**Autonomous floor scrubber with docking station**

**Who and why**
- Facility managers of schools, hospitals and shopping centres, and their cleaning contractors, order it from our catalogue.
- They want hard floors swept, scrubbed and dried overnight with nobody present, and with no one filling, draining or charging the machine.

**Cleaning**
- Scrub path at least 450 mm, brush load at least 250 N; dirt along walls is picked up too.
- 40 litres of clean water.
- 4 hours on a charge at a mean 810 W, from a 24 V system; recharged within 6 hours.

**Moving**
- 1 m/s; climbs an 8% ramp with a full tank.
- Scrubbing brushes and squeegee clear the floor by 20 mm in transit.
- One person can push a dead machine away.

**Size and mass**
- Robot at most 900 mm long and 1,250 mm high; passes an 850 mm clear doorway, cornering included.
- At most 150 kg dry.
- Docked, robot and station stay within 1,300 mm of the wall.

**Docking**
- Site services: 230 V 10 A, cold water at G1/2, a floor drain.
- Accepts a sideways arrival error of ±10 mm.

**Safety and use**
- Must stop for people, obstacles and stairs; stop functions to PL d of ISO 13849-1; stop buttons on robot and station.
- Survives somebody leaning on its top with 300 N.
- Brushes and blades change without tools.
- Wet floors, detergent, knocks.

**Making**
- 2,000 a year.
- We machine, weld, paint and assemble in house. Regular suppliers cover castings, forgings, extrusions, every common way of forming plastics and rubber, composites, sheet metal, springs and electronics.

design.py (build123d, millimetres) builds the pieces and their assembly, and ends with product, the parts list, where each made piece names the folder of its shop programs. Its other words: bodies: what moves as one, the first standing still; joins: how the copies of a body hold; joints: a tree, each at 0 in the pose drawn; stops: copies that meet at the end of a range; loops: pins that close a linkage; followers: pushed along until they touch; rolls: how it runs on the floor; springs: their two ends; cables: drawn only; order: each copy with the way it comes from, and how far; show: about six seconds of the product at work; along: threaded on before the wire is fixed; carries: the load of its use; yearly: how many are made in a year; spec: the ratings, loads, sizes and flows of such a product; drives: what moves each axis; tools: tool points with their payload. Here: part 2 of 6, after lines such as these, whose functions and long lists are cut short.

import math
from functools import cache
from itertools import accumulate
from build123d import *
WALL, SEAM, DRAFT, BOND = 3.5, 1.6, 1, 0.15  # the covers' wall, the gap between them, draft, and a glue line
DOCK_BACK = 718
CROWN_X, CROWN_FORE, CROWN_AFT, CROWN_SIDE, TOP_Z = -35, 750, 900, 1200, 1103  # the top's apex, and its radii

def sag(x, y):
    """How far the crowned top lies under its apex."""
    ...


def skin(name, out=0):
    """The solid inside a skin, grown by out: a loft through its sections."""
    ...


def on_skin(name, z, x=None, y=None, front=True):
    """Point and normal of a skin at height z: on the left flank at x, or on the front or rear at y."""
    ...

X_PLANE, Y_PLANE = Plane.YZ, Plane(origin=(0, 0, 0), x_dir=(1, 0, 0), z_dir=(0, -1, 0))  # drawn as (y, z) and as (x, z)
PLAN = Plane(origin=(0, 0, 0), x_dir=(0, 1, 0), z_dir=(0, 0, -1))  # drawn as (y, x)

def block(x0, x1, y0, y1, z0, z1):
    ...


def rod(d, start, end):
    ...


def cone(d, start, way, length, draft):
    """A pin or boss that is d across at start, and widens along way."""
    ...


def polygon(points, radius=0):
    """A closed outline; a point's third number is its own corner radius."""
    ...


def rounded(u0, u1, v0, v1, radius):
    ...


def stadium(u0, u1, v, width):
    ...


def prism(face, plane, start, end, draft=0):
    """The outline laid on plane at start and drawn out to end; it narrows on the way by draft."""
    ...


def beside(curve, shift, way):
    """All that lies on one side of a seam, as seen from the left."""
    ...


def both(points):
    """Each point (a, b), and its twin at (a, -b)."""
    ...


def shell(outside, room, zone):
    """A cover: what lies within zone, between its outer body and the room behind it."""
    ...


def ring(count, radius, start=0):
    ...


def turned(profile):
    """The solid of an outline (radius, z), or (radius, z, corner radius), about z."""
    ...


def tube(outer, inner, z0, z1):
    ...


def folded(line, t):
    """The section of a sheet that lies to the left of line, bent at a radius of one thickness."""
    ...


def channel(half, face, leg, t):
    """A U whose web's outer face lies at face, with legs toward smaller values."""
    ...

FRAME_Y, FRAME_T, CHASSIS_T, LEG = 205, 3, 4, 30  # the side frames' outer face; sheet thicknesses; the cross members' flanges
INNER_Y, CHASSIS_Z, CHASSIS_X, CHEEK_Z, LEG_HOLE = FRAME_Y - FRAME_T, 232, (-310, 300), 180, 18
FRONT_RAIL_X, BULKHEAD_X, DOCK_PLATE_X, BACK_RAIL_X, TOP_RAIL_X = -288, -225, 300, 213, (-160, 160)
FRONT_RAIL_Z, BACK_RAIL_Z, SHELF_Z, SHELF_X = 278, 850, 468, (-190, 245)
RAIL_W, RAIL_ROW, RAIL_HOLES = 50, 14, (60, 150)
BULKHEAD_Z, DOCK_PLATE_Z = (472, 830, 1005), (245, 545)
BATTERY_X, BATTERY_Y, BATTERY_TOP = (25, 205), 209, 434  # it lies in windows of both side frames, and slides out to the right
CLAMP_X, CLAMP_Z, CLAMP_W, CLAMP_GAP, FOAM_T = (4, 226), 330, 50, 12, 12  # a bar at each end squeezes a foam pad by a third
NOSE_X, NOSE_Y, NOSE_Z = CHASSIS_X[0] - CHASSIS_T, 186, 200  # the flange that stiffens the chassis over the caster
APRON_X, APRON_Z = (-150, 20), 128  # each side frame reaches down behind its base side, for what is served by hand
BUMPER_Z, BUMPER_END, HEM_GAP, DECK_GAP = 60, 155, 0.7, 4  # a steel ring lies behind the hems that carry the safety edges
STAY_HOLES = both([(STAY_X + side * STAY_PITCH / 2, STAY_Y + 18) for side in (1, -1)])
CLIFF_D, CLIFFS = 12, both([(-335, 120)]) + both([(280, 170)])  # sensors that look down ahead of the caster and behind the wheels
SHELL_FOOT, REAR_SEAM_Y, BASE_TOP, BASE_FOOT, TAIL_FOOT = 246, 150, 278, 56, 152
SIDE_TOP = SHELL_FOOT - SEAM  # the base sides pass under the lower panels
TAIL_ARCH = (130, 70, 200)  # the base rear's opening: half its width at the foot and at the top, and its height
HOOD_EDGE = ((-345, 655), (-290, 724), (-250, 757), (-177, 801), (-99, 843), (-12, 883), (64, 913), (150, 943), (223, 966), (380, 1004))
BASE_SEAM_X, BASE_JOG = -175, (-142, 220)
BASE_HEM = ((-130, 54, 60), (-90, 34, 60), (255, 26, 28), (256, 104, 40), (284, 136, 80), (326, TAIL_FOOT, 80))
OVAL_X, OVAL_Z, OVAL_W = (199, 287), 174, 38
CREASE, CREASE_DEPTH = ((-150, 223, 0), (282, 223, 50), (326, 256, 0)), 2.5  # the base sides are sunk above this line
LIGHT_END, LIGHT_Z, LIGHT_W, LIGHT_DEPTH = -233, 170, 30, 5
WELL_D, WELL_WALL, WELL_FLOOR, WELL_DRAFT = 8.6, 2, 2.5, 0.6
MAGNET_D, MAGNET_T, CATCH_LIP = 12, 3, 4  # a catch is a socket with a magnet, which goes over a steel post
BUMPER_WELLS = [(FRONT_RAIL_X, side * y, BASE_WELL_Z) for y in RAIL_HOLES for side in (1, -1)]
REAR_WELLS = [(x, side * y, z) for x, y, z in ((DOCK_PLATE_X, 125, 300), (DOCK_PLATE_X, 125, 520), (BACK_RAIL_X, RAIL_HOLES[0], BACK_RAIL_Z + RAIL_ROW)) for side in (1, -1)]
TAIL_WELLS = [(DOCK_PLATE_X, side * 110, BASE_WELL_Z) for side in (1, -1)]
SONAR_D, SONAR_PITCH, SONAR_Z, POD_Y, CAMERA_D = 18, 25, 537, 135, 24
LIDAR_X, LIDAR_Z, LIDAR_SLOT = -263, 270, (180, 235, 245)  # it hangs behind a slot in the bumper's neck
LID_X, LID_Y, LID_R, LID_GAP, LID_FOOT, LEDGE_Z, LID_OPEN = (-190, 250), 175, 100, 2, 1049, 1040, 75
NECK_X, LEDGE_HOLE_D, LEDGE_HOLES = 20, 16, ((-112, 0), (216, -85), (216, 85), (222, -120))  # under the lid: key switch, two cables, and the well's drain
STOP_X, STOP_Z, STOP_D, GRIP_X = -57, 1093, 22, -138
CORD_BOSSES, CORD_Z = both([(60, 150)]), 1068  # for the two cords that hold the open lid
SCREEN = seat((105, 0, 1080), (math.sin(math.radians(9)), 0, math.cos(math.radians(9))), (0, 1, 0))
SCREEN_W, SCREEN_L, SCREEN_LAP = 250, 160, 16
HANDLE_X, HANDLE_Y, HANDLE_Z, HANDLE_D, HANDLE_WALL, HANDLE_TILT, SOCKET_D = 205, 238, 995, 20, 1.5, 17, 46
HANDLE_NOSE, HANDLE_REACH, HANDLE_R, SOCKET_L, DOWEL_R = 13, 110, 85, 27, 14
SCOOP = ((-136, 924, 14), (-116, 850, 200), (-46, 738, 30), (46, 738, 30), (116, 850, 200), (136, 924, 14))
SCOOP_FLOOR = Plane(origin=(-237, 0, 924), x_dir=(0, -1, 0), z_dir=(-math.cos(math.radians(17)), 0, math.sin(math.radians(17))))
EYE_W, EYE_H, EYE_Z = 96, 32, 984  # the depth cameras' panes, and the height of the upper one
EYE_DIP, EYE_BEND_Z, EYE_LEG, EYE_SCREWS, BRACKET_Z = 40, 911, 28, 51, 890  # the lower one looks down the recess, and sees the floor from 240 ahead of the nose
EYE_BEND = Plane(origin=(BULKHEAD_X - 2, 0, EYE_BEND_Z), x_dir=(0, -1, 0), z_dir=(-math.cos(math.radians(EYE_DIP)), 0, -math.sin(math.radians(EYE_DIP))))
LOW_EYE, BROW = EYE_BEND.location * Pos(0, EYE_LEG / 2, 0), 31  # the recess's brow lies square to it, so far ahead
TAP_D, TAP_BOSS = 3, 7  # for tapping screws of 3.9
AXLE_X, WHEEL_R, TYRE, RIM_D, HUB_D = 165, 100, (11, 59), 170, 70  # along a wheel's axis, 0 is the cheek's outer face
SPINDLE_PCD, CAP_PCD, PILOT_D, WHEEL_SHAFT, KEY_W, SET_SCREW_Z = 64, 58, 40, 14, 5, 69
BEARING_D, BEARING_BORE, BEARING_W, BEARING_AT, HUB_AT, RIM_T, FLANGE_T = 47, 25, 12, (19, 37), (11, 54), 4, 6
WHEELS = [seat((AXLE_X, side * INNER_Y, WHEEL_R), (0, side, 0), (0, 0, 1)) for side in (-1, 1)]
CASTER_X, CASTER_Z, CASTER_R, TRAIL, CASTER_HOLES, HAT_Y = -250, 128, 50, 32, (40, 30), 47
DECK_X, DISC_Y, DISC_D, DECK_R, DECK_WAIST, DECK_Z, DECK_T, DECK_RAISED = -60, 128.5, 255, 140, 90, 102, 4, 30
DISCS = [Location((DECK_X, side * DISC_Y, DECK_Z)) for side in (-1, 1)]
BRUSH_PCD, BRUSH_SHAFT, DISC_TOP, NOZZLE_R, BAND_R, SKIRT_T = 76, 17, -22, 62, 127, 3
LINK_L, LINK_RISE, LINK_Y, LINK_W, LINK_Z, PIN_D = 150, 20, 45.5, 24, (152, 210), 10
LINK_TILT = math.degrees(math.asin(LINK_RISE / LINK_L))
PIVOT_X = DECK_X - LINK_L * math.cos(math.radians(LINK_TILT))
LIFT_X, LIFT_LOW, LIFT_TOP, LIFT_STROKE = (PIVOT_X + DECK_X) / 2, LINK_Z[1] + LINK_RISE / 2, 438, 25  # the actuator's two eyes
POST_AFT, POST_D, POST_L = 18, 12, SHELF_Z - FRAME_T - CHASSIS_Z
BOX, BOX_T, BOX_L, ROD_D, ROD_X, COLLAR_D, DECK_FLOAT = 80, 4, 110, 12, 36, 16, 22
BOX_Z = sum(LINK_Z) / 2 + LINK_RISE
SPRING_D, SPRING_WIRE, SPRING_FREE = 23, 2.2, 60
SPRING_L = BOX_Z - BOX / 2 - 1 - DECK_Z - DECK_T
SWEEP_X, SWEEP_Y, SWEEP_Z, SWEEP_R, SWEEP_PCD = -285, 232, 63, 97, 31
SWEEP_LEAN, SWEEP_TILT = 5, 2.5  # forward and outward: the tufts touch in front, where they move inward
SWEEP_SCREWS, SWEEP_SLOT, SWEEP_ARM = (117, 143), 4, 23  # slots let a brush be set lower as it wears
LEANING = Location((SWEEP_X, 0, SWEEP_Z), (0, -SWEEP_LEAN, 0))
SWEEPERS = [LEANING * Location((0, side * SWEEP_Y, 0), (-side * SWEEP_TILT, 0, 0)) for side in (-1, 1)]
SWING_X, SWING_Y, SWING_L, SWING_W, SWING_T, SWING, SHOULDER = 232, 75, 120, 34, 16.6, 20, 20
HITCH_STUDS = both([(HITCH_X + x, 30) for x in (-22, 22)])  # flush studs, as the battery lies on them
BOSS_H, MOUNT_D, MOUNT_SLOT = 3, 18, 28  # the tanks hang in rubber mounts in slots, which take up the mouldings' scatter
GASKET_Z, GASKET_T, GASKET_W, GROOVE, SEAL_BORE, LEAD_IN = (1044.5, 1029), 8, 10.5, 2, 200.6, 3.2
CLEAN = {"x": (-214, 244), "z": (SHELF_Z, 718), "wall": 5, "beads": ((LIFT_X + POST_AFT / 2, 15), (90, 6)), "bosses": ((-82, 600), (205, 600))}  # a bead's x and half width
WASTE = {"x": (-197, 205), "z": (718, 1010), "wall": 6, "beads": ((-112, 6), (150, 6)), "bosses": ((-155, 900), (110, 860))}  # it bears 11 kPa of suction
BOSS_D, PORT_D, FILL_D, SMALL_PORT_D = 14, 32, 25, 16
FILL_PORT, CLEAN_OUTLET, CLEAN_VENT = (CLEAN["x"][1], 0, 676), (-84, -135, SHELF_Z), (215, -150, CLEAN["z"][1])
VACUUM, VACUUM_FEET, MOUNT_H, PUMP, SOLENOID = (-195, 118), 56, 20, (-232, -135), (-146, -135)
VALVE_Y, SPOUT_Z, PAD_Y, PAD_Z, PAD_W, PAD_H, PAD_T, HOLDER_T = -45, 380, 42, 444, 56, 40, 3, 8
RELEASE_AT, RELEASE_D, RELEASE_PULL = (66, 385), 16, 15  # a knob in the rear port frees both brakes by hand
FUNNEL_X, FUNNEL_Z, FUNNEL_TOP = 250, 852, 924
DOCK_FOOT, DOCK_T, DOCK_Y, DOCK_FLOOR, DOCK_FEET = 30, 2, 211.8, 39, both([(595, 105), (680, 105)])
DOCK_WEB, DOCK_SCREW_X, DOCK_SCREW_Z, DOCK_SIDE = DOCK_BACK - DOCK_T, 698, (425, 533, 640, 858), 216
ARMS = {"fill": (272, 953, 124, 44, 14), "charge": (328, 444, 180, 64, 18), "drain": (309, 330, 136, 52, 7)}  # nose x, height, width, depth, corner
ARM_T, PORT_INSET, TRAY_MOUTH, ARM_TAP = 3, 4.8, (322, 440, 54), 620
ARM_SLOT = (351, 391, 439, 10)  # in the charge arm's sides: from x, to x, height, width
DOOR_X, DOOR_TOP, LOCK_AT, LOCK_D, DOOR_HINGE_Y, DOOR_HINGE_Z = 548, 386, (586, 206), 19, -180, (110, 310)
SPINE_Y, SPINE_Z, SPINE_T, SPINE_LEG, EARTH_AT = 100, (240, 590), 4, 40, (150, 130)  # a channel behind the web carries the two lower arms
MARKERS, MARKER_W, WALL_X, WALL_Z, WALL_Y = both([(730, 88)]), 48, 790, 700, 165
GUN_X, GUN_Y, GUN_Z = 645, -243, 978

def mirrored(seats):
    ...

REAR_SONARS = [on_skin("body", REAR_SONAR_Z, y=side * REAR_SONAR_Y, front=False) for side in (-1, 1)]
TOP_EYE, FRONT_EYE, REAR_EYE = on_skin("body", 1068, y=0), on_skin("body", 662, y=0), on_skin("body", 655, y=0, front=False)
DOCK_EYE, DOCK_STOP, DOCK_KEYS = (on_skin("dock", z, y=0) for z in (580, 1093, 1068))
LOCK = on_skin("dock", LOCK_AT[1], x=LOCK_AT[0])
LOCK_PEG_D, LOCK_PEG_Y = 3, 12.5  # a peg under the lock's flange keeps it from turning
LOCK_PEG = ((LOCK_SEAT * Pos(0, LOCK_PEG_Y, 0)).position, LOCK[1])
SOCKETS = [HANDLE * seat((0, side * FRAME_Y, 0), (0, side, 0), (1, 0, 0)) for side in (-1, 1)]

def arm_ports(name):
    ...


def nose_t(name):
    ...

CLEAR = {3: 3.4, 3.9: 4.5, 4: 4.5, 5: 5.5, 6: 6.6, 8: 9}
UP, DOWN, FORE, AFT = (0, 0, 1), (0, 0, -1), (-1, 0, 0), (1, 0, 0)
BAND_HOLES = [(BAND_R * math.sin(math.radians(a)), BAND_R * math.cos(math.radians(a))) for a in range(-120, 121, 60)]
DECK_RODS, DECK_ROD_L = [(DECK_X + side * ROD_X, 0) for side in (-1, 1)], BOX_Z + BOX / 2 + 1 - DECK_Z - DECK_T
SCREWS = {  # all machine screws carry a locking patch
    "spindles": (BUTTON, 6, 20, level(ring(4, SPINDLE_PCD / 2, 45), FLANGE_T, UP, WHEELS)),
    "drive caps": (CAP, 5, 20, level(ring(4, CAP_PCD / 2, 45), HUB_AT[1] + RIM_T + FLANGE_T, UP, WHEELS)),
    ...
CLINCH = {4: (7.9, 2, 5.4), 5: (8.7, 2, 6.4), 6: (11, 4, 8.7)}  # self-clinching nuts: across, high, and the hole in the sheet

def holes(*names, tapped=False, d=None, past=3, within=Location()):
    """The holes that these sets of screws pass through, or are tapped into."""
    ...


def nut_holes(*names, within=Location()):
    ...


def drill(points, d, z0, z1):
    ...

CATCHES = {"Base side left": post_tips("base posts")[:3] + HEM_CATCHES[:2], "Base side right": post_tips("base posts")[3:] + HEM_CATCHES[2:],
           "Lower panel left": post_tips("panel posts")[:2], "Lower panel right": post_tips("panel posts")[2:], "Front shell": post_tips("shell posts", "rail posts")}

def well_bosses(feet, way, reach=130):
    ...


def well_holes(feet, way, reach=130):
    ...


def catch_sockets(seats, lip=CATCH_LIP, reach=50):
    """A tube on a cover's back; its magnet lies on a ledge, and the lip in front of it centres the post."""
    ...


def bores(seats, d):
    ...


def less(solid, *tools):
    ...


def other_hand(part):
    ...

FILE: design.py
def make_hood_seal():  # a foam strip behind the front seam keeps splashes off the electrics
    band = beside(HOOD_EDGE, -8, (0, 1)) & beside(HOOD_EDGE, -8, (0, -1)) & block(-380, -30, -320, 320, 600, 900)
    return shell(skin("body", -WALL - BOND), skin("body", -WALL - 3), band)


def rear_panel_form():
    low, fill = ARMS["drain"], ARMS["fill"]
    ports = [prism(rounded(-106, 106, low[1] - low[3] / 2 - 12, 488, 24), X_PLANE, 320, 380, -DRAFT),
             prism(rounded(-78, 78, fill[1] - fill[3] / 2 - 8, 1020, 20), X_PLANE, 270, 330, -DRAFT)]
    outside, room = less(skin("body"), well_holes(REAR_WELLS, AFT), ports), less(skin("body", -WALL), well_bosses(REAR_WELLS, AFT))
    return outside, room, beside(HOOD_EDGE, SEAM / 2, (0, -1)) & block(BACK_RAIL_X - 5, 375, SEAM / 2 - REAR_SEAM_Y, REAR_SEAM_Y - SEAM / 2, SHELL_FOOT, 1010)


def make_rear_panel():
    with BuildPart() as cover:
        add(shell(*rear_panel_form()))
        add(bores([REAR_EYE], CAMERA_D) + bores(REAR_SONARS, SONAR_D), mode=Mode.SUBTRACT)
    return cover.part


def light_band(out):
    """The light's band as seen from the side; it widens a little toward the front, for draft."""
    r, run = LIGHT_W / 2 + out, 170
    flare = run * math.tan(math.radians(WELL_DRAFT))
    end, nose = LIGHT_END + out, LIGHT_END - run
    return prism(polygon([(nose, LIGHT_Z - r - flare, 0), (end, LIGHT_Z - r, r - 1), (end, LIGHT_Z + r, r - 1), (nose, LIGHT_Z + r + flare, 0)]), Y_PLANE, -330, 330)


def base_seam(shift):
    x, z = BASE_JOG
    return [(x + shift, BASE_TOP, 0), (x + shift, z - shift, 0), (BASE_SEAM_X + shift, z - shift, 0), (BASE_SEAM_X + shift, BASE_FOOT, 0)]


def base_front_form():
    slot = prism(stadium(-LIDAR_SLOT[0], LIDAR_SLOT[0], sum(LIDAR_SLOT[1:]) / 2, LIDAR_SLOT[2] - LIDAR_SLOT[1]), X_PLANE, -295, -360, -DRAFT)
    outside = less(skin("base"), less(light_band(0), skin("base", -LIGHT_DEPTH)), well_holes(BUMPER_WELLS, FORE), slot)
    room = less(skin("base", -WALL), less(light_band(WALL), skin("base", -LIGHT_DEPTH - WALL)), well_bosses(BUMPER_WELLS, FORE))
    return outside, room, prism(polygon([*base_seam(-SEAM / 2), (-380, BASE_FOOT, 0), (-380, BASE_TOP, 0)]), Y_PLANE, -330, 330)


LEAD_D = 7  # holes for the leads of the LED strip and the safety edges
LEAD_Z = BUMPER_Z + CHASSIS_T + 3
LIGHT_LEAD, FRONT_LEAD, SIDE_LEAD = on_skin("base", LIGHT_Z, y=-110), on_skin("base", LEAD_Z, y=-85), on_skin("base", LEAD_Z, x=-158)


def make_base_front():
    with BuildPart() as cover:
        add(shell(*base_front_form()))
        add([rod(LEAD_D, p + n, p - n * 12) for p, n in (LIGHT_LEAD, FRONT_LEAD)], mode=Mode.SUBTRACT)
    return cover.part


def diffuser_form():
    return skin("base", 0.5), skin("base", -2.5), light_band(-BOND)


def make_light_diffuser():
    return shell(*diffuser_form())


def make_led_strip():
    return shell(skin("base", -2.5 - BOND), skin("base", BOND - LIGHT_DEPTH), light_band(-9))


def over_crease(shift):
    return prism(polygon([*[(x + shift / 2, z - shift, r) for x, z, r in CREASE], (CREASE[0][0], CREASE[-1][1] - shift, 0)]), Y_PLANE, 200, 330, -DRAFT)


def base_side_form():
    moat = less(prism(stadium(*OVAL_X, OVAL_Z, OVAL_W), Y_PLANE, 250, 330), prism(stadium(OVAL_X[0] + 11, OVAL_X[1] - 11, OVAL_Z, OVAL_W - 20), Y_PLANE, 240, 340))
    outside = less(skin("base"), less(moat, skin("base", -1.3)), less(over_crease(0), skin("base", -CREASE_DEPTH)))
    catches = CATCHES["Base side left"]
    room = less(skin("base", -WALL), less(over_crease(WALL), skin("base", -WALL - CREASE_DEPTH)), catch_sockets(catches[:3]), catch_sockets(catches[3:], 0))
    (x, _, _), *seam = base_seam(SEAM / 2)
    outline = [(x, SIDE_TOP, 0), *seam, *BASE_HEM, (390, TAIL_FOOT, 0), (390, SIDE_TOP, 0)]
    return outside, room, prism(polygon(outline), Y_PLANE, REAR_SEAM_Y + SEAM / 2, 330)


@cache
def make_base_side_left():
    return less(shell(*base_side_form()), bores([SIDE_LEAD], LEAD_D))


def make_base_side_right():
    return other_hand(make_base_side_left())


def base_rear_form():  # arched over the suction hose and the swing arms
    y, (foot, top, z) = REAR_SEAM_Y - SEAM / 2, TAIL_ARCH
    outline = polygon([(-y, BASE_TOP, 0), (-y, TAIL_FOOT, 0), (-foot, TAIL_FOOT, 15), (-top, z, 20), (top, z, 20), (foot, TAIL_FOOT, 15), (y, TAIL_FOOT, 0), (y, BASE_TOP, 0)])
    return less(skin("base"), well_holes(TAIL_WELLS, AFT)), less(skin("base", -WALL), well_bosses(TAIL_WELLS, AFT)), prism(outline, X_PLANE, DOCK_PLATE_X - 5, 390)


def make_base_rear():
    return shell(*base_rear_form())


def safety_edge(seats, height=15, proud=13):
    """A D-shaped rubber switch strip that lies along the base."""
    sections = []
    for p, n in seats:
        up = (Vector(UP) - n * n.Z).normalized()
        foot = [p + n * BOND + up * side * height / 2 for side in (-1, 1)]
        lips = [q + n * (proud - height / 2) for q in foot]
        sections.append(Wire([Edge.make_line(foot[0], lips[0]), Edge.make_three_point_arc(lips[0], p + n * proud, lips[1]), Edge.make_line(lips[1], foot[1]), Edge.make_line(foot[1], foot[0])]))
    return Solid.make_loft(sections)


def make_front_edge():
    z = BASE_FOOT + 8
    left = [on_skin("base", z, x=x) for x in (-200, -230, -260, -288, -312)] + [on_skin("base", z, y=-y) for y in (250, 225, 196, 166, 134, 102, 68, 34)]
    return safety_edge(left + [on_skin("base", z, y=0)] + mirrored(left)[::-1])


@cache
def make_side_edge_left():
    return safety_edge([on_skin("base", z, x=x) for x, z in ((-167, 64), (-145, 62), (-122, 57), (-100, 48), (-75, 42), (-45, 41), (-10, 40), (30, 39), (70, 38), (112, 37), (153, 37))], proud=10)


def make_side_edge_right():
    return other_hand(make_side_edge_left())


def lid_outline(out):
    return rounded(LID_X[0] - out, LID_X[1] + out, -LID_Y - out, LID_Y + out, LID_R + out)


def eye_outline(z, out=0):
    return rounded(-EYE_W / 2 - out, EYE_W / 2 + out, z - EYE_H / 2 - out, z + EYE_H / 2 + out, 8 + out)


def scoop_prism(inset, start=-240):
    return prism(Face(polygon(SCOOP).outer_wire().offset_2d(-inset)) if inset else polygon(SCOOP), X_PLANE, start, -420, -DRAFT)


def hood_windows():
    """What the slides form: the two windows in front, and the holes for the handle's sockets."""
    return {"-X": [scoop_prism(0), prism(eye_outline(EYE_Z), X_PLANE, -250, -420, -DRAFT)],
            **{way: [cone(SOCKET_D + 0.4, (HANDLE_X, side * 195, HANDLE_Z), (0, side, 0), 220, WELL_DRAFT)] for way, side in (("-Y", -1), ("+Y", 1))}}


def hood_form():  # a collar under the ledge closes round the tank's neck
    pilots, r, foot = [at.position for at in SCREWS["hinges"][3]], SEAL_BORE / 2, GASKET_Z[1] - 6
    hatch = Pos(NECK_X, 0, 0) * turned([(0, foot - 1), (r + LEAD_IN * 1.2, foot - 1), (r + 0.35, foot + 5), (r + 0.15, LEDGE_Z + 1), (0, LEDGE_Z + 1)])
    collar = cone(SEAL_BORE + 2 * LEAD_IN + 3, (NECK_X, 0, foot), UP, LEDGE_Z - foot - 1, DRAFT)
    outside = less(skin("body"), prism(lid_outline(LID_GAP), Plane.XY, LEDGE_Z, 1130, -DRAFT), holes("hood", past=-3.5),
                   [cone(TAP_D, p - Vector(0, 0, 14), UP, 13, 0.5) for p in pilots])
    room = less(skin("body", -WALL), less(prism(lid_outline(LID_GAP + WALL), Plane.XY, LEDGE_Z - WALL, 1130, -DRAFT) + collar, hatch),
                [cone(TAP_BOSS, p - Vector(0, 0, 16.5), UP, 12, DRAFT) for p in pilots])
    return outside, room, beside(HOOD_EDGE, SEAM / 2, (0, 1))


def make_hood():
    with BuildPart() as hood:
        add(shell(*hood_form()))
        add([w for slide in hood_windows().values() for w in slide], mode=Mode.SUBTRACT)
        add(bores([TOP_EYE], CAMERA_D) + drill(LEDGE_HOLES, LEDGE_HOLE_D, LEDGE_Z - 5, LEDGE_Z + 2), mode=Mode.SUBTRACT)
    return hood.part


def scoop_floor(shift):
    """All that lies in front of the recess's floor and under its brow, both moved back by shift."""
    return SCOOP_FLOOR.offset(-shift).location * block(-200, 200, -260, 60, 0, 120) & LOW_EYE * block(-190, 190, -300, 300, BROW - shift, 400)


def bezel_form():
    """A tray that is glued into the hood's window: its outer body, its hollow, and the camera's window."""
    land, z = block(-420, -268, -180, 180, 900, 940), (LOW_EYE * Pos(0, 0, BROW - 1.5)).position.Z
    window = prism(rounded(6 - EYE_W / 2, EYE_W / 2 - 6, z - 9, z + 9, 5), X_PLANE, -245, -280, -DRAFT)
    return scoop_prism(BOND) & (scoop_floor(3) + land), scoop_prism(3) & scoop_floor(0), window & scoop_floor(3)


def make_sensor_bezel():
    tray, *hollows = bezel_form()
    with BuildPart() as bezel:
        add(tray)
        add(skin("body"), mode=Mode.INTERSECT)
        add(hollows, mode=Mode.SUBTRACT)
    return bezel.part


def make_camera_pane():
    return prism(eye_outline(0, -0.1), Plane.XY, 0, 2)


def crown(drop):
    """All under the top's crown, lowered by drop."""
    sections = []
    for x in range(-230, 275, 36):
        arc = [Vector(x, y, TOP_Z - drop - sag(x, y)) for y in (-200, 0, 200)]
        feet = [Vector(x, p.Y, 1000 - drop) for p in (arc[2], arc[0])]
        sections.append(Wire([Edge.make_three_point_arc(*arc), *[Edge.make_line(a, b) for a, b in zip([arc[2], *feet], [*feet, arc[0]])]]))
    return Solid.make_loft(sections)


LID_POSTS = both([(-160, 85)])  # they rest on rubber feet


def lid_dents(out):
    """The stop button's bowl, the finger grip and the screen's bed, grown by out."""
    return [cone(48 + 1.2 * out, (STOP_X, 0, STOP_Z - out), UP, 30, 30), prism(stadium(-34 - out, 34 + out, 0, 30 + 2 * out), Plane((GRIP_X, 0, 0), (0, 1, 0), UP), 1084 - out, 1120, -8),
            SCREEN * prism(rounded(-SCREEN_W / 2 - 2 - out, SCREEN_W / 2 + 2 + out, -SCREEN_L / 2 - 2 - out, SCREEN_L / 2 + 2 + out, 10 + out), Plane.XY, -out, 30, -12)]


def lid_form():
    feet = [at.position - Vector(0, 0, WELL_FLOOR) for at in SCREWS["lid"][3]]
    window = SCREEN * prism(rounded(SCREEN_LAP - SCREEN_W / 2, SCREEN_W / 2 - SCREEN_LAP, SCREEN_LAP - SCREEN_L / 2, SCREEN_L / 2 - SCREEN_LAP, 6), Plane.XY, -WALL - 1, 2, -12)
    with BuildPart() as top:
        add(prism(lid_outline(0), Plane.XY, LID_FOOT, 1120, DRAFT))
        add(crown(0), mode=Mode.INTERSECT)
        fillet(top.faces().sort_by(Axis.Z)[-1].edges(), 3)
    outside = less(top.part, lid_dents(0), window, well_holes(feet, UP, 30))
    posts = [less(cone(12, (x, y, LID_FOOT), UP, 45, WELL_DRAFT), cone(7.6, (x, y, LID_FOOT + 33), DOWN, 34, WELL_DRAFT)) for x, y in LID_POSTS]
    posts += [less(cone(TAP_BOSS, (x, y, CORD_Z), UP, 25, DRAFT), cone(TAP_D, (x, y, CORD_Z + 14.5), DOWN, 15.5, 0.5)) for x, y in CORD_BOSSES]
    room = less(prism(lid_outline(-3), Plane.XY, LID_FOOT - 1, 1120, DRAFT) & crown(WALL), lid_dents(WALL), well_bosses(feet, UP, 30), posts)
    return outside, room, block(-260, 300, -220, 220, LID_FOOT - 5, 1130)


def make_lid():
    with BuildPart() as lid:
        add(shell(*lid_form()))
        add(drill([(STOP_X, 0)], STOP_D, STOP_Z - 6, STOP_Z + 2), mode=Mode.SUBTRACT)
    return lid.part


def make_handle():
    with BuildPart() as handle:
        with BuildLine() as path:
            FilletPolyline((-HANDLE_NOSE, -HANDLE_Y), (HANDLE_REACH, -HANDLE_Y), (HANDLE_REACH, HANDLE_Y), (-HANDLE_NOSE, HANDLE_Y), radius=HANDLE_R)
        with BuildSketch(Plane((-HANDLE_NOSE, -HANDLE_Y, 0), z_dir=AFT)):
            Circle(HANDLE_D / 2)
            Circle(HANDLE_D / 2 - HANDLE_WALL, mode=Mode.SUBTRACT)
        sweep(path=path.line)
        add(rod(CLEAR[6], (0, -300, 0), (0, 300, 0)), mode=Mode.SUBTRACT)
    return handle.part


INSERT_R = HANDLE_D / 2 - HANDLE_WALL - 0.15
INSERT = [(0, -30), (INSERT_R - 0.5, -30), (INSERT_R, -29.5), (INSERT_R, 0), (HANDLE_D / 2, 0), (HANDLE_D / 2, 1.5), (HANDLE_D / 2 - 2.5, 4), (0, 4)]


def make_handle_insert():  # it closes the tube, and fills it where the screw clamps it
    with BuildPart() as insert:
        add(turned(INSERT))
        add(rod(CLEAR[6], (-HANDLE_D, 0, -HANDLE_NOSE), (HANDLE_D, 0, -HANDLE_NOSE)), mode=Mode.SUBTRACT)
    return insert.part


DOWEL_HOLE = 3.97  # it grips a dowel of 4
SOCKET = [(CLEAR[6] / 2, 0), (SOCKET_D / 2 - 0.5, 0), (SOCKET_D / 2, 0.5), (SOCKET_D / 2, SOCKET_L - 2), (SOCKET_D / 2 - 2, SOCKET_L), (CLEAR[6] / 2, SOCKET_L)]


def make_handle_socket():
    with BuildPart() as socket:
        add(turned(SOCKET))
        add(rod(HANDLE_D, (-30, 0, HANDLE_Y - FRAME_Y), (30, 0, HANDLE_Y - FRAME_Y)), mode=Mode.SUBTRACT)
        add(Pos(-DOWEL_R, 0, 0) * turned([(0, -1), (DOWEL_HOLE / 2, -1), (DOWEL_HOLE / 2, 10), (0, 11.2)]), mode=Mode.SUBTRACT)
    return socket.part


# ---------------------------------------------------------------- station
def collar(half, z0, z1, corner, tip, draft, out):
    with BuildPart() as boss:
        add(prism(rounded(-half - out, half + out, z0 - out, z1 + out, corner + out), X_PLANE, tip - out, tip + (110 if draft < 20 else 24), -draft))
        fillet(boss.faces().sort_by(Axis.X)[0].edges(), 5 + out)
    return boss.solid()


def arm_outline(name, out=0):
    _, z, width, depth, corner = ARMS[name]
    return rounded(-width / 2 - out, width / 2 + out, z - depth / 2 - out, z + depth / 2 + out, corner + out)


def door_outline(out):
    return prism(polygon([(DOOR_X - out, 0, 0), (760, 0, 0), (760, DOOR_TOP + out + 2, 0), (DOOR_X - out, DOOR_TOP + out, 18)]), Y_PLANE, 150, 260)


MARKER_X, MARKER_BED = 518.5, 68


def dock_body(out):
    with BuildPart() as body:
        add(skin("dock", out))
        add([collar(72, 921, 985, 20, 480, 7, out), collar(104, 288, 492, 32, 503, 35, out)])
    return body.part


def dock_shell_form():
    beds = [prism(rounded(y - MARKER_BED / 2, y + MARKER_BED / 2, z - MARKER_BED / 2, z + MARKER_BED / 2, 5), X_PLANE, MARKER_X, 500, -DRAFT) for z, y in MARKERS]
    ports = [prism(arm_outline("fill", 1.5), X_PLANE, 486, 470), *[prism(arm_outline(name, 1.5), X_PLANE, 509, 490) for name in ("charge", "drain")]]
    return less(dock_body(0), beds, ports), dock_body(-WALL), less(block(460, DOCK_BACK, -240, 240, DOCK_FOOT, 1130), door_outline(SEAM / 2))


GUN_PEG = on_skin("dock", GUN_Z - 22, x=GUN_X)


def make_station_shell():
    with BuildPart() as cover:
        add(shell(*dock_shell_form()))
        add(bores([DOCK_EYE], SONAR_D) + bores([DOCK_STOP], STOP_D) + bores([DOCK_KEYS, GUN_PEG], 10) + holes("dock shell"), mode=Mode.SUBTRACT)
    return cover.part


def door_form():  # a flange at its back edge takes the hinge
    lip = prism(polygon([(DOCK_BACK - WALL + 0.4, DOOR_HINGE_Y - 6), (DOCK_BACK - WALL - 0.4, -230), (760, -230), (760, DOOR_HINGE_Y - 6)]), Plane.XY, 70, 350)
    outside = skin("dock") & prism(polygon([(500, -100), (500, -240), (DOCK_BACK - 0.55, -240), (DOCK_BACK, DOOR_HINGE_Y - 6), (DOCK_BACK, -100)]), Plane.XY, 5, 420)
    return outside, less(skin("dock", -WALL), lip), door_outline(-SEAM / 2) & block(500, 740, -250, -140, DOCK_FOOT, 410)


def make_station_door():
    with BuildPart() as door:
        add(shell(*door_form()))
        add(bores([LOCK], LOCK_D) + bores([LOCK_PEG], LOCK_PEG_D) + holes("door"), mode=Mode.SUBTRACT)
    return door.part


def make_marker():  # its pattern is printed
    return prism(rounded(-MARKER_W / 2, MARKER_W / 2, -MARKER_W / 2, MARKER_W / 2, 2), Plane.XY, 0, 1)


def make_station_frame():
    with BuildPart() as frame:
        add(prism(channel(DOCK_Y, DOCK_BACK, 31, DOCK_T), PLAN, -DOCK_FOOT - 2, -1080))
        outline = [(DOOR_HINGE_Y + 6, 0, 0), (DOOR_HINGE_Y + 6, DOOR_TOP + 12, 6), (-230, DOOR_TOP + 12, 0), (-230, 876, 0), (-200, 876, 4), (-196, 1000, 60), (-130, 1078, 40)]
        add(prism(polygon([*outline, *[(-y, z, r) for y, z, r in outline[:2:-1]], (230, 0, 0)]), X_PLANE, 650, 730), mode=Mode.INTERSECT)
        add(holes("dock floor", "wall brackets", *[f"{name} arm" for name in ARMS]) + nut_holes("dock shell", "dock units", "door hinge", "spine"), mode=Mode.SUBTRACT)
        add([rod(d, (700, y, z), (730, y, z)) for d, spots in ((21.3, DOCK_GLANDS), (4, [EARTH_AT])) for y, z in spots], mode=Mode.SUBTRACT)
        add([prism(stadium(y - 50, y + 50, z, 8), X_PLANE, 700, 730) for z, y in DOCK_VENTS], mode=Mode.SUBTRACT)
    return frame.part


def make_station_spine():
    line = [(-SPINE_Y, DOCK_BACK + SPINE_LEG), (-SPINE_Y, DOCK_BACK), (SPINE_Y, DOCK_BACK), (SPINE_Y, DOCK_BACK + SPINE_LEG)]
    with BuildPart() as spine:
        add(prism(folded(line, SPINE_T), PLAN, -SPINE_Z[0], -SPINE_Z[1]))
        add(holes("spine", "charge arm", "drain arm"), mode=Mode.SUBTRACT)
    return spine.part


DOCK_GLANDS = ((110, 90), (-130, 520), (-130, 470))  # mains, water inlet G1/2, spray hose
DOCK_VENTS = both([(z, 70) for z in (1000, 1016, 1032)])  # the charger's heat leaves here; air enters at the open foot
DOOR_REST = [p - n * (WALL + 0.1) for p, n in (on_skin("dock", DOCK_FLOOR, x=x) for x in (590, 606))]  # a tongue of the floor stops the shut door


def make_station_floor():
    with BuildPart() as floor:
        add(prism(folded([(548, DOCK_FLOOR - FRAME_T), (DOCK_WEB, DOCK_FLOOR - FRAME_T), (DOCK_WEB, DOCK_FLOOR + 32)], FRAME_T), Y_PLANE, -160, 160))
        add(prism(polygon([*[(p.X, p.Y) for p in DOOR_REST], *[(p.X, -150) for p in DOOR_REST[::-1]]]), Plane.XY, DOCK_FLOOR - FRAME_T, DOCK_FLOOR))
        add(drill(DOCK_FEET, CLEAR[8], 0, 50) + drill([(ARM_TAP, 0)], 44, 0, 50) + nut_holes("dock floor"), mode=Mode.SUBTRACT)
    return floor.part


def make_wall_bracket():  # its slot takes a wall anchor M8
    with BuildPart() as bracket:
        add(prism(folded([(DOCK_BACK, -36), (DOCK_BACK, 0), (WALL_X - FRAME_T, 0), (WALL_X - FRAME_T, 50)][::-1], FRAME_T), Plane.XY, -49, 49))
        add(nut_holes("wall brackets", within=Location((0, WALL_Y, WALL_Z))), mode=Mode.SUBTRACT)
        add(prism(stadium(18, 42, 0, 9), X_PLANE, WALL_X - 10, WALL_X + 5), mode=Mode.SUBTRACT)
    return bracket.part


def arm_section(name):
    """An extruded hollow section with a screw port in each corner."""
    with BuildSketch() as section:
        add(arm_outline(name))
        add(arm_outline(name, -ARM_T), mode=Mode.SUBTRACT)
        with Locations(*arm_ports(name)):
            Circle(PORT_INSET - 0.2)
        fillet([v for v in section.vertices() if any(math.isclose(math.dist((v.X, v.Y), port), PORT_INSET - 0.2, abs_tol=0.01) for port in arm_ports(name))], 1.5)
        with Locations(*arm_ports(name)):
            Circle(2.1, mode=Mode.SUBTRACT)
    return section.face()


def arm_span(name):
    return ARMS[name][0], DOCK_WEB - DOCK_T * (name == "drain")


def arm_tap(name):
    """Where a hose or cable enters an arm inside the station: its place, the way out, and the hole."""
    side = 1 if name == "charge" else -1
    return Vector(ARM_TAP, 0, ARMS[name][1] + side * ARMS[name][3] / 2), Vector(0, 0, side), PORT_D if name == "drain" else 20


def station_arm(name):
    with BuildPart() as arm:
        add(prism(arm_section(name), X_PLANE, *arm_span(name)))
        at, way, d = arm_tap(name)
        add(holes(f"{name} arm", f"{name} nose", tapped=True) + [rod(d, at + way, at - way * 6)], mode=Mode.SUBTRACT)
        if name == "charge":
            add(prism(stadium(*ARM_SLOT), Y_PLANE, -100, 100), mode=Mode.SUBTRACT)
        if name == "drain":
            top = ARMS[name][1] + ARMS[name][3] / 2
            add(prism(rounded(*TRAY_MOUTH[:2], -TRAY_MOUTH[2], TRAY_MOUTH[2], 10), Plane.XY, top - 5, top + 1), mode=Mode.SUBTRACT)
    return arm.part


def make_fill_arm():
    return station_arm("fill")


def make_charge_arm():
    return station_arm("charge")


def make_drain_arm():
    return station_arm("drain")


def arm_nose(name, openings, d):
    x, z = ARMS[name][:2]
    with BuildPart() as nose:
        add(prism(arm_outline(name), X_PLANE, x - nose_t(name), x))
        add(holes(f"{name} nose") + [rod(d, (x - 10, y, z), (x + 1, y, z)) for y in openings], mode=Mode.SUBTRACT)
    return nose.part


def make_fill_nose():
    return arm_nose("fill", [0], 14.2)


def make_charge_nose():
    return arm_nose("charge", [-PAD_Y, PAD_Y], 14.2)


def make_drain_nose():
    return arm_nose("drain", [], 0)


# ---------------------------------------------------------------- frame: bent steel sheet
CHASSIS_WAYS = (((SOLENOID[0], -76), 20), *[(at, 24) for at in both([(AXLE_X + 80, 150)])])  # for the deck's hose and the wheels' cables


def make_chassis():
    cheek = [(CHASSIS_X[0], 240, 0), (CHASSIS_X[0], 160, 8), (SWEEP_X + 15, 160, 15), (SWEEP_X + 35, CHEEK_Z, 15), (AXLE_X - 100, CHEEK_Z, 30), (AXLE_X - 78, 50, 15), (AXLE_X + 45, 50, 25),
             (AXLE_X + 85, CHEEK_Z, 30), (CHASSIS_X[1], CHEEK_Z, 8), (CHASSIS_X[1], 240, 0)]
    slots = [stadium(z - SWEEP_SLOT - CLEAR[6] / 2, z + SWEEP_SLOT + CLEAR[6] / 2, 0, CLEAR[6]) for z in SWEEP_SCREWS]
    with BuildPart() as chassis:
        add(prism(channel(INNER_Y, CHASSIS_Z, 190, CHASSIS_T), X_PLANE, *CHASSIS_X))
        add(prism(polygon(cheek), Y_PLANE, -210, 210), mode=Mode.INTERSECT)
        add([block(NOSE_X, NOSE_X + 2.5 * CHASSIS_T, -NOSE_Y - CHASSIS_T, NOSE_Y + CHASSIS_T, NOSE_Z, 240)], mode=Mode.SUBTRACT)
        add(prism(folded([(NOSE_X + 3 * CHASSIS_T, CHASSIS_Z), (NOSE_X, CHASSIS_Z), (NOSE_X, NOSE_Z)], CHASSIS_T), Y_PLANE, -NOSE_Y, NOSE_Y))
        with BuildSketch(Plane.XY.offset(CHASSIS_Z + 1)):
            add(rounded(PIVOT_X + 24, 2, -54, 54, 10))  # for the deck's links and carrier
            add(rounded(260, 330, -40, 40, 12))  # for the suction hose
            with Locations(*both([(DECK_X, DISC_Y)])):
                Circle(55)
            with Locations((SWING_X, 0)):
                Circle(11.5)
            for at, d in CHASSIS_WAYS:
                with Locations(at):
                    Circle(d / 2)
        extrude(amount=-CHASSIS_T - 2, mode=Mode.SUBTRACT)
        add([at * rod(PILOT_D + 0.4, (0, 0, -5), (0, 0, 1)) for at in WHEELS], mode=Mode.SUBTRACT)
        add([LEANING * prism(slot, Plane.ZX, -210, 210) for slot in slots], mode=Mode.SUBTRACT)
        add(holes("spindles", "squeegee actuator", "level posts", "vacuum", "post feet"), mode=Mode.SUBTRACT)
        add(drill(HITCH_STUDS + STAY_HOLES, 6, CHASSIS_Z - 5, CHASSIS_Z + 1) + drill(CLIFFS[2:], CLIFF_D + 0.5, CHASSIS_Z - 5, CHASSIS_Z + 1), mode=Mode.SUBTRACT)
        add(nut_holes("side frames", "caster bracket", "base posts", "bumper tabs") + holes("pump", "solenoid", tapped=True), mode=Mode.SUBTRACT)
    return chassis.part

def make_side_frame():
    top = LEDGE_Z - WALL - 2 * FRAME_T
    outline = [(-245, 192, 8), (APRON_X[0], 192, 8), (APRON_X[0], APRON_Z, 8), (APRON_X[1], APRON_Z, 8), (APRON_X[1], 192, 8),
               (CHASSIS_X[1], 192, 8), (CHASSIS_X[1], 560, 60), (218, 800, 60), (218, 1012, 8), (196, top, 8), (-184, top, 8),
               (BULKHEAD_X, 860, 60), (BULKHEAD_X, 420, 60), (FRONT_RAIL_X + 2, 320, 30), (FRONT_RAIL_X + 2, 245, 8), (-245, 245, 8)]
    dowel = (SOCKETS[0] * Pos(-DOWEL_R, 0, 0)).position
    with BuildPart() as frame:
        with BuildSketch(Y_PLANE.offset(INNER_Y)):
            add(polygon(outline))
            for window in ((-180, -20, 292, 428, 25), (220, 266, 372, 424, 8), (-55, 170, 480, 690, 25), (-125, 80, 725, 985, 25)):
                add(rounded(*window), mode=Mode.SUBTRACT)
            add(rounded(BATTERY_X[0] - 1, BATTERY_X[1] + 1, CHASSIS_Z - 1, BATTERY_TOP + 2, 8), mode=Mode.SUBTRACT)
            with Locations((dowel.X, dowel.Z)):
                Circle(2.1, mode=Mode.SUBTRACT)
            with Locations(*CLEAN["bosses"], *WASTE["bosses"]):
                SlotOverall(MOUNT_SLOT, MOUNT_D, rotation=90, mode=Mode.SUBTRACT)
        extrude(amount=FRAME_T)
        add(holes("side frames", "shelf", "bulkhead", "dock plate", "rails", "top rails", "wing posts", "base posts"), mode=Mode.SUBTRACT)
        add(nut_holes("panel posts", "side panels", "handle", "battery clamps") + nut_holes("apron units", within=Pos(0, FRAME_Y + INNER_Y, 0)), mode=Mode.SUBTRACT)
    return frame.part


def bent_rail(t):
    with BuildPart() as rail:
        add(prism(channel(INNER_Y, 0, LEG, t), X_PLANE, -RAIL_W / 2, RAIL_W / 2))
        add(drill(both([(side * RAIL_ROW, y) for side in (1, -1) for y in RAIL_HOLES]), CLINCH[4][2], -5, 1), mode=Mode.SUBTRACT)
        add([rod(CLINCH[5][2], (side * RAIL_ROW, -210, -LEG_HOLE), (side * RAIL_ROW, 210, -LEG_HOLE)) for side in (1, -1)], mode=Mode.SUBTRACT)
    return rail.part


def make_rail():
    return bent_rail(FRAME_T)


def make_top_rail():  # thicker, for somebody who leans on the hood
    return bent_rail(CHASSIS_T)


def make_shelf():
    with BuildPart() as shelf:
        add(prism(channel(INNER_Y, SHELF_Z, LEG, FRAME_T), X_PLANE, *SHELF_X))
        with BuildSketch(Plane.XY.offset(SHELF_Z + 1)):
            with Locations(*both([(x, 95) for x in (0, 150)])):
                RectangleRounded(110, 120, 25)
            with Locations(CLEAN_OUTLET[:2]):
                Circle(20)
        extrude(amount=-FRAME_T - 2, mode=Mode.SUBTRACT)
        add(nut_holes("shelf") + holes("clevis", "post tops"), mode=Mode.SUBTRACT)
    return shelf.part


POST_TAP = 12


def make_shelf_post():
    with BuildPart() as post:
        with BuildSketch():
            Circle(POST_D / 2)
        extrude(amount=POST_L)
        add(drill([(0, 0)], 5, -1, POST_TAP) + drill([(0, 0)], 5, POST_L - POST_TAP, POST_L + 1), mode=Mode.SUBTRACT)
    return post.part


def make_bulkhead():
    foot, shoulder, top = BULKHEAD_Z
    half = [(210, foot, 0), (210, shoulder, 0), (66, shoulder, 20), (66, top, 10)]
    with BuildPart() as plate:
        add(prism(folded([(-INNER_Y, BULKHEAD_X + LEG), (-INNER_Y, BULKHEAD_X), (INNER_Y, BULKHEAD_X), (INNER_Y, BULKHEAD_X + LEG)], FRAME_T), PLAN, -foot, -top))
        add(prism(polygon(half + [(-y, z, r) for y, z, r in half[::-1]]), X_PLANE, -240, -180), mode=Mode.INTERSECT)
        add(nut_holes("bulkhead", "units", "upper camera", "camera bracket", "board cover", "front shell", "shell posts"), mode=Mode.SUBTRACT)
        add(holes("board", d=4.2, past=8), mode=Mode.SUBTRACT)
    return plate.part


def make_dock_plate():
    foot, top = DOCK_PLATE_Z
    with BuildPart() as plate:
        add(prism(channel(INNER_Y, DOCK_PLATE_X, LEG, FRAME_T), PLAN, -foot, -top))
        with BuildSketch(X_PLANE.offset(DOCK_PLATE_X + 1)):
            add(rounded(-45, 45, foot - 30, 298, 20))
            with Locations((VALVE_Y, SPOUT_Z)):
                Circle(14)
            with Locations(RELEASE_AT):
                Circle(RELEASE_D / 2 + 0.25)
            add(stadium(-PAD_Y - 33, PAD_Y + 33, PAD_Z, 26))
        extrude(amount=-FRAME_T - 2, mode=Mode.SUBTRACT)
        add(holes("drain valve") + nut_holes("dock plate", "pad holder", "rear units", "base rear", "rear panel"), mode=Mode.SUBTRACT)
    return plate.part


def make_battery_clamp():
    with BuildPart() as bar:
        with BuildSketch():
            RectangleRounded(CLAMP_X[1] - CLAMP_X[0] + 24, CLAMP_W, 10)
            with GridLocations(CLAMP_X[1] - CLAMP_X[0], 0, 2, 1):
                Circle(CLEAR[6] / 2, mode=Mode.SUBTRACT)
        extrude(amount=CHASSIS_T)
    return bar.part


def make_lidar_bracket():
    x = FRONT_RAIL_X + FRAME_T
    with BuildPart() as bracket:
        add(prism(folded([(x, FRONT_RAIL_Z + RAIL_W / 2), (x, LIDAR_Z), (LIDAR_X + 18, LIDAR_Z)], 2), Y_PLANE, -70, 70))
        add(holes("lidar bracket") + nut_holes("lidar"), mode=Mode.SUBTRACT)
    return bracket.part


def make_camera_bracket():
    bend, tip = EYE_BEND.origin, EYE_BEND.from_local_coords((0, EYE_LEG, 0))
    with BuildPart() as bracket:
        add(prism(folded([(tip.X, tip.Z), (bend.X, bend.Z), (bend.X, BRACKET_Z - 12)], 2), Y_PLANE, -EYE_SCREWS - 11, EYE_SCREWS + 11))
        add(holes("camera bracket") + nut_holes("lower camera"), mode=Mode.SUBTRACT)
    return bracket.part


def make_funnel_bracket():
    with BuildPart() as bracket:
        add(prism(folded([(FUNNEL_X + 26, FUNNEL_Z), (BACK_RAIL_X, FUNNEL_Z), (BACK_RAIL_X, BACK_RAIL_Z - 24)], 2), Y_PLANE, -70, 70))
        add(holes("funnel bracket") + nut_holes("funnel") + drill([(FUNNEL_X, 0)], 28, FUNNEL_Z - 5, FUNNEL_Z + 1), mode=Mode.SUBTRACT)
    return bracket.part


# ---------------------------------------------------------------- wheels
SEAL_D, SPINDLE_BORE, CLIP_AT, RIM_AT = 30, 19, BEARING_AT[1] + BEARING_W, (TYRE[0], HUB_AT[1] + RIM_T)
SEAT_R = BEARING_BORE / 2 - 0.007  # g6: the inner rings stand still, and slide on
SPINDLE = [(PILOT_D / 2 + 0.05, 0), (39.5, 0), (40, 0.5), (40, FLANGE_T - 0.5), (39.5, FLANGE_T), (SEAL_D / 2, FLANGE_T), (SEAL_D / 2, BEARING_AT[0] - 1), (SEAL_D / 2 - 0.5, BEARING_AT[0]),
           (SEAT_R, BEARING_AT[0]), (SEAT_R, CLIP_AT + 3), (SEAT_R - 0.5, CLIP_AT + 4), (SPINDLE_BORE / 2, CLIP_AT + 4), (SPINDLE_BORE / 2, 2.5), (PILOT_D / 2 + 0.05, 2.5)]
SPINDLE_GROOVE = (23.9, CLIP_AT, 1.3)  # DIN 471, 25 x 1.2
BORE_R = (BEARING_D - 0.025) / 2  # the tight side of N7: the outer rings turn with the aluminium hub
HUB = [(BORE_R + 0.5, HUB_AT[0]), (HUB_D / 2 - 0.5, HUB_AT[0]), (HUB_D / 2, HUB_AT[0] + 0.5), (HUB_D / 2, HUB_AT[1] - 0.5), (HUB_D / 2 - 0.5, HUB_AT[1]), (BORE_R + 0.5, HUB_AT[1]), (BORE_R, HUB_AT[1] - 0.5),
       (BORE_R, BEARING_AT[1]), (21, BEARING_AT[1]), (21, BEARING_AT[0] + BEARING_W), (BORE_R, BEARING_AT[0] + BEARING_W), (BORE_R, HUB_AT[0] + 0.5)]
CAP_TOP, SPIGOT_R = 74, BEARING_D / 2 - 0.05
DRIVE_CAP = [(17, 52), (SPIGOT_R - 0.5, 52), (SPIGOT_R, 52.5), (SPIGOT_R, RIM_AT[1]), (HUB_D / 2, RIM_AT[1]), (HUB_D / 2, RIM_AT[1] + FLANGE_T - 0.5), (HUB_D / 2 - 0.5, RIM_AT[1] + FLANGE_T), (16, RIM_AT[1] + FLANGE_T),
             (16, CAP_TOP - 1), (15, CAP_TOP), (WHEEL_SHAFT / 2, CAP_TOP), (WHEEL_SHAFT / 2, 55.5), (WHEEL_SHAFT / 2 + 0.5, 55), (17, 55)]


def keyway(shaft, z0, z1):
    return block(0, shaft / 2 + 2.3, -KEY_W / 2, KEY_W / 2, z0, z1)


def make_spindle():
    d, z, width = SPINDLE_GROOVE
    with BuildPart() as spindle:
        add(turned(SPINDLE))
        add(tube(30, d, z, z + width), mode=Mode.SUBTRACT)
        add(holes("spindles", within=WHEELS[0])[:4], mode=Mode.SUBTRACT)
    return spindle.part


def make_wheel_hub():
    with BuildPart() as hub:
        add(turned(HUB))
        add(holes("drive caps", tapped=True, within=WHEELS[0])[:4], mode=Mode.SUBTRACT)
    return hub.part


def make_drive_cap():
    with BuildPart() as cap:
        add(turned(DRIVE_CAP))
        add([keyway(WHEEL_SHAFT, 55, CAP_TOP), *holes("drive caps", within=WHEELS[0])[:4], holes("wheel shafts", tapped=True, within=WHEELS[0])[0]], mode=Mode.SUBTRACT)
    return cap.part


RIM_LEAN = (RIM_AT[1] - RIM_AT[0]) * math.tan(math.radians(DRAFT))


def rim_form():
    r, (z0, z1) = RIM_D / 2, RIM_AT
    outside = turned([(0, z0), (r, z0), (r - RIM_LEAN, z1, 4), (0, z1)])
    room = turned([(0, z0 - 1), (r - RIM_T, z0 - 1), (r - RIM_T - RIM_LEAN, z1 - RIM_T, 2), (0, z1 - RIM_T)])
    rib = prism(polygon([(-1.8, z1), (-1.2, z0 + 8), (1.2, z0 + 8), (1.8, z1)]), X_PLANE, 38, r) & prism(polygon([(38, z1), (38.5, z1 - 10), (r - 8, z0 + 8), (r, z0 + 8), (r, z1)]), Y_PLANE, -3, 3)
    bores = [cone(BEARING_D + 0.1, (0, 0, z1 - RIM_T - 1), UP, 6, DRAFT)] + [cone(CLEAR[5], (x, y, z1 - RIM_T - 1), UP, 6, DRAFT) for x, y in ring(4, CAP_PCD / 2, 45)]
    return less(outside, bores), less(room, [Rot(0, 0, a) * rib for a in range(0, 360, 45)]), block(-100, 100, -100, 100, z0, 80)


def make_wheel_rim():
    return shell(*rim_form())


def make_tyre():
    r = RIM_D / 2 + 0.05
    with BuildPart() as tyre:
        add(turned([(r, TYRE[0]), (WHEEL_R, TYRE[0], 6), (WHEEL_R, TYRE[1], 6), (r - RIM_LEAN, TYRE[1])]))
    return tyre.part


# ---------------------------------------------------------------- scrub deck
BUSH_D, ROD_BUSH_D, BUSH_FLANGE, LINK_WEB = 12, 14, 1, -23
LINKS = [Location((PIVOT_X, 0, z), (0, -LINK_TILT, 0)) for z in LINK_Z]
CARRIER_PINS = [(DECK_X, z + LINK_RISE) for z in LINK_Z]


def across(points, d, half=100):
    return [rod(d, (x, -half, z), (x, half, z)) for x, z in points]


def make_caster_bracket():
    out, top = HAT_Y + CHASSIS_T, CHASSIS_Z - CHASSIS_T
    line = [(-88, top - CHASSIS_T), (-out, top - CHASSIS_T), (-out, CASTER_Z), (out, CASTER_Z), (out, top - CHASSIS_T), (88, top - CHASSIS_T)]
    with BuildPart() as bracket:
        add(prism(folded(line, CHASSIS_T), X_PLANE, CASTER_X - 56, CASTER_X + 56))
        add(holes("caster", "caster bracket") + across([(PIVOT_X, z) for z in LINK_Z], PIN_D), mode=Mode.SUBTRACT)
    return bracket.part


def make_deck_link():
    """Both links of one level, bent from one sheet with a web between them."""
    r, web = LINK_W / 2, (22, 56)
    side = polygon([(-r, r, r - 0.5), (-r, -r, r - 0.5), (web[0], -r, 2), (web[0], -30, 0), (web[1], -30, 0), (web[1], -r, 2), (LINK_L + r, -r, r - 0.5), (LINK_L + r, r, r - 0.5)])
    with BuildPart() as link:
        add(prism(folded([(-LINK_Y, r), (-LINK_Y, LINK_WEB), (LINK_Y, LINK_WEB), (LINK_Y, r)], CHASSIS_T), X_PLANE, -r, LINK_L + r))
        add(prism(side, Y_PLANE, -50, 50), mode=Mode.INTERSECT)
        add(across([(u, 0) for u in (0, LINK_L / 2, LINK_L)], BUSH_D), mode=Mode.SUBTRACT)
    return link.part


def make_clevis():
    top = SHELF_Z - FRAME_T
    with BuildPart() as clevis:
        add(prism(channel(LINK_Y, top, top - LIFT_TOP + 15, FRAME_T), X_PLANE, LIFT_X - 24, LIFT_X + 24))
        add(nut_holes("clevis") + across([(LIFT_X, LIFT_TOP)], PIN_D), mode=Mode.SUBTRACT)
    return clevis.part


PIN_SPANS = {"long": HAT_Y + CHASSIS_T + 0.4, "short": LINK_Y + 0.4}  # from the middle to each clip
PIN_R, CLIP_GROOVE = PIN_D / 2 - 0.025, (8, 1.05)  # DIN 6799, 8


def pin_profile(half):
    end = half + 3.5
    return [(0, -end), (PIN_R - 0.6, -end), (PIN_R, 0.6 - end), (PIN_R, end - 0.6), (PIN_R - 0.6, end), (0, end)]


def link_pin(half):
    with BuildPart() as pin:
        add(turned(pin_profile(half)))
        add([tube(12, CLIP_GROOVE[0], z, z + CLIP_GROOVE[1]) for z in (half, -half - CLIP_GROOVE[1])], mode=Mode.SUBTRACT)
    return pin.part


def make_long_pin():
    return link_pin(PIN_SPANS["long"])


def make_short_pin():
    return link_pin(PIN_SPANS["short"])


SPACER, EYE_HALF = (14, 1.5, 30), 10  # diameter, wall, length


def make_pin_spacer():
    with BuildPart() as spacer:
        add(tube(SPACER[0], SPACER[0] - 2 * SPACER[1], 0, SPACER[2]))
    return spacer.part


def box_tube(width, height, plane, start, end):
    with BuildPart() as box:
        with BuildSketch(plane.offset(start)):
            RectangleRounded(width, height, 1.5 * BOX_T)
            RectangleRounded(width - 2 * BOX_T, height - 2 * BOX_T, 0.5 * BOX_T, mode=Mode.SUBTRACT)
        extrude(amount=end - start)
    return box.part


def make_deck_carrier():
    with BuildPart() as carrier:
        add(box_tube(BOX, BOX, X_PLANE, -BOX_L / 2, BOX_L / 2))
        add(across([(0, z - BOX_Z) for _, z in CARRIER_PINS], PIN_D) + drill([(-ROD_X, 0), (ROD_X, 0)], ROD_BUSH_D, -BOX, BOX), mode=Mode.SUBTRACT)
    return carrier.part


DECK_COLLAR, ROD_R, ROD_SPIGOT = SPRING_L - DECK_FLOAT, ROD_D / 2 - 0.05, (ROD_D / 2 - 0.01, DECK_T - 0.5)  # its spigot sits in a reamed hole of the deck plate
DECK_ROD = [(0, -ROD_SPIGOT[1]), (ROD_SPIGOT[0] - 0.5, -ROD_SPIGOT[1]), (ROD_SPIGOT[0], 0.5 - ROD_SPIGOT[1]), (ROD_SPIGOT[0], 0), (COLLAR_D / 2, 0), (COLLAR_D / 2, DECK_COLLAR - 0.5),
            (COLLAR_D / 2 - 0.5, DECK_COLLAR), (ROD_R, DECK_COLLAR), (ROD_R, DECK_ROD_L - 0.6), (ROD_R - 0.6, DECK_ROD_L), (0, DECK_ROD_L)]
ROD_TAPS = ((8, 16), (6, 14))  # in the spigot and in the tip: thread, depth


def make_deck_rod():
    with BuildPart() as guide:
        add(turned(DECK_ROD))
        add(drill([(0, 0)], ROD_TAPS[0][0], -DECK_T, ROD_TAPS[0][1] - ROD_SPIGOT[1]) + drill([(0, 0)], ROD_TAPS[1][0], DECK_ROD_L - ROD_TAPS[1][1], DECK_ROD_L + 1), mode=Mode.SUBTRACT)
    return guide.part


def make_deck_spring():
    with BuildPart() as spring:
        add(tube(SPRING_D, SPRING_D - 2 * SPRING_WIRE, 0, SPRING_L))
    return spring.part


def deck_outline(inset=0):
    """Two circles round the discs, with a waist for the caster."""
    with BuildSketch() as outline:
        with Locations(*both([(0, DISC_Y)])):
            Circle(DECK_R - inset)
        fillet(outline.vertices().filter_by_position(Axis.Y, -1, 1), DECK_WAIST + inset)
    return outline.face()


DECK = Location((DECK_X, 0, DECK_Z))
NOZZLES = both([(DECK_X - NOZZLE_R, DISC_Y)])


def make_deck_plate():
    with BuildPart() as plate:
        extrude(deck_outline(), DECK_T)
        add(holes("brush motors", within=DECK) + holes("deck rods", d=ROD_D, within=DECK) + holes("skirt", tapped=True, within=DECK), mode=Mode.SUBTRACT)
        add(drill(both([(0, DISC_Y)]), PILOT_D + 0.4, -1, 5) + drill([(x - DECK_X, y) for x, y in NOZZLES], 10.5, -1, 5), mode=Mode.SUBTRACT)
    return plate.part


SKIRT_H, SKIRT_LIP = 52, 23  # it ends 20 above the tips of new bristles, and stays off the floor as they wear


def skirt_form():
    opening = [block(-50, 50, -40, 40, -SKIRT_T - 2, 1), *drill(both([(0, DISC_Y)]), 2 * (DECK_R - SKIRT_LIP), -SKIRT_T - 2, 1)]
    outside = less(prism(deck_outline(), Plane.XY, 0, -SKIRT_H - 25), opening, holes("skirt", within=DECK))
    return outside, prism(deck_outline(SKIRT_T), Plane.XY, -SKIRT_T, -SKIRT_H - 26), block(-160, 160, -290, 290, -SKIRT_H, 5)


def make_splash_skirt():
    return shell(*skirt_form())


def make_skirt_band():
    with BuildPart() as band:
        with BuildSketch():
            SlotArc(Edge.make_three_point_arc(BAND_HOLES[0], BAND_HOLES[2], BAND_HOLES[4]), 16)
            with Locations(*BAND_HOLES):
                Circle(CLEAR[4] / 2, mode=Mode.SUBTRACT)
        extrude(amount=2)
    return band.part


DISC_BORE, HUB_FOOT, MAGNETS = 50, -30, ring(3, BRUSH_PCD / 2)
MAGNET_SEAT = [(0, -1), (MAGNET_D / 2 + 0.05, -1), (MAGNET_D / 2 + 0.05, MAGNET_T), (0, MAGNET_T + 0.3 * MAGNET_D)]
BRUSH_HUB = [(BRUSH_SHAFT / 2, HUB_FOOT), (DISC_BORE / 2 - 1.1, HUB_FOOT), (DISC_BORE / 2 - 0.1, HUB_FOOT + 1), (DISC_BORE / 2 - 0.1, DISC_TOP), (47, DISC_TOP), (47, DISC_TOP + 8.5), (46.5, DISC_TOP + 9),
             (20, DISC_TOP + 9), (20, -3), (19, -2), (BRUSH_SHAFT / 2 + 0.5, -2), (BRUSH_SHAFT / 2, -2.5)]


def make_brush_hub():
    with BuildPart() as hub:
        add(turned(BRUSH_HUB))
        add([keyway(BRUSH_SHAFT, HUB_FOOT, 0), *holes("dogs", tapped=True, within=DISCS[0])[:3]], mode=Mode.SUBTRACT)
        add([Pos(x, y, DISC_TOP) * turned(MAGNET_SEAT) for x, y in MAGNETS], mode=Mode.SUBTRACT)
    return hub.part


def make_sweeper_bracket():
    """Built for the right side; its twin is the same piece turned about z."""
    y, slope = INNER_Y - CHASSIS_T - FRAME_T, math.tan(math.radians(SWEEP_TILT))
    with BuildPart() as bracket:
        add(prism(folded([(y, SWEEP_SCREWS[1] + 11), (y, (SWEEP_Y - y) * slope), (SWEEP_Y + 30, -30 * slope)], FRAME_T), X_PLANE, -SWEEP_ARM, SWEEP_ARM))
        add(LEANING.inverse() * SWEEPERS[1] * less(block(-30, 30, 0, 40, -1, FRAME_T + 1), rod(2 * SWEEP_ARM, (0, 0, -2), (0, 0, 6))), mode=Mode.SUBTRACT)
        add(nut_holes("sweeper brackets", within=LEANING) + holes("sweeper motors", within=LEANING), mode=Mode.SUBTRACT)
        add(LEANING.inverse() * SWEEPERS[1] * rod(12, (0, 0, -1), (0, 0, 5)), mode=Mode.SUBTRACT)
    return bracket.part


# ---------------------------------------------------------------- bumper frame
def hem_line():
    """The base's inner face at the frame's height, from the middle of the nose along the left flank."""
    z = BUMPER_Z + CHASSIS_T / 2
    seats = [on_skin("base", z, y=-y) for y in (0, 50, 100, 140, 175, 205, 230, 250)] + [on_skin("base", z, x=x) for x in (-290, -270, -245, -215, -180, -140, -90, 30, BUMPER_END)]
    return [tuple(p - n * (WALL + HEM_GAP))[:2] for p, n in seats]
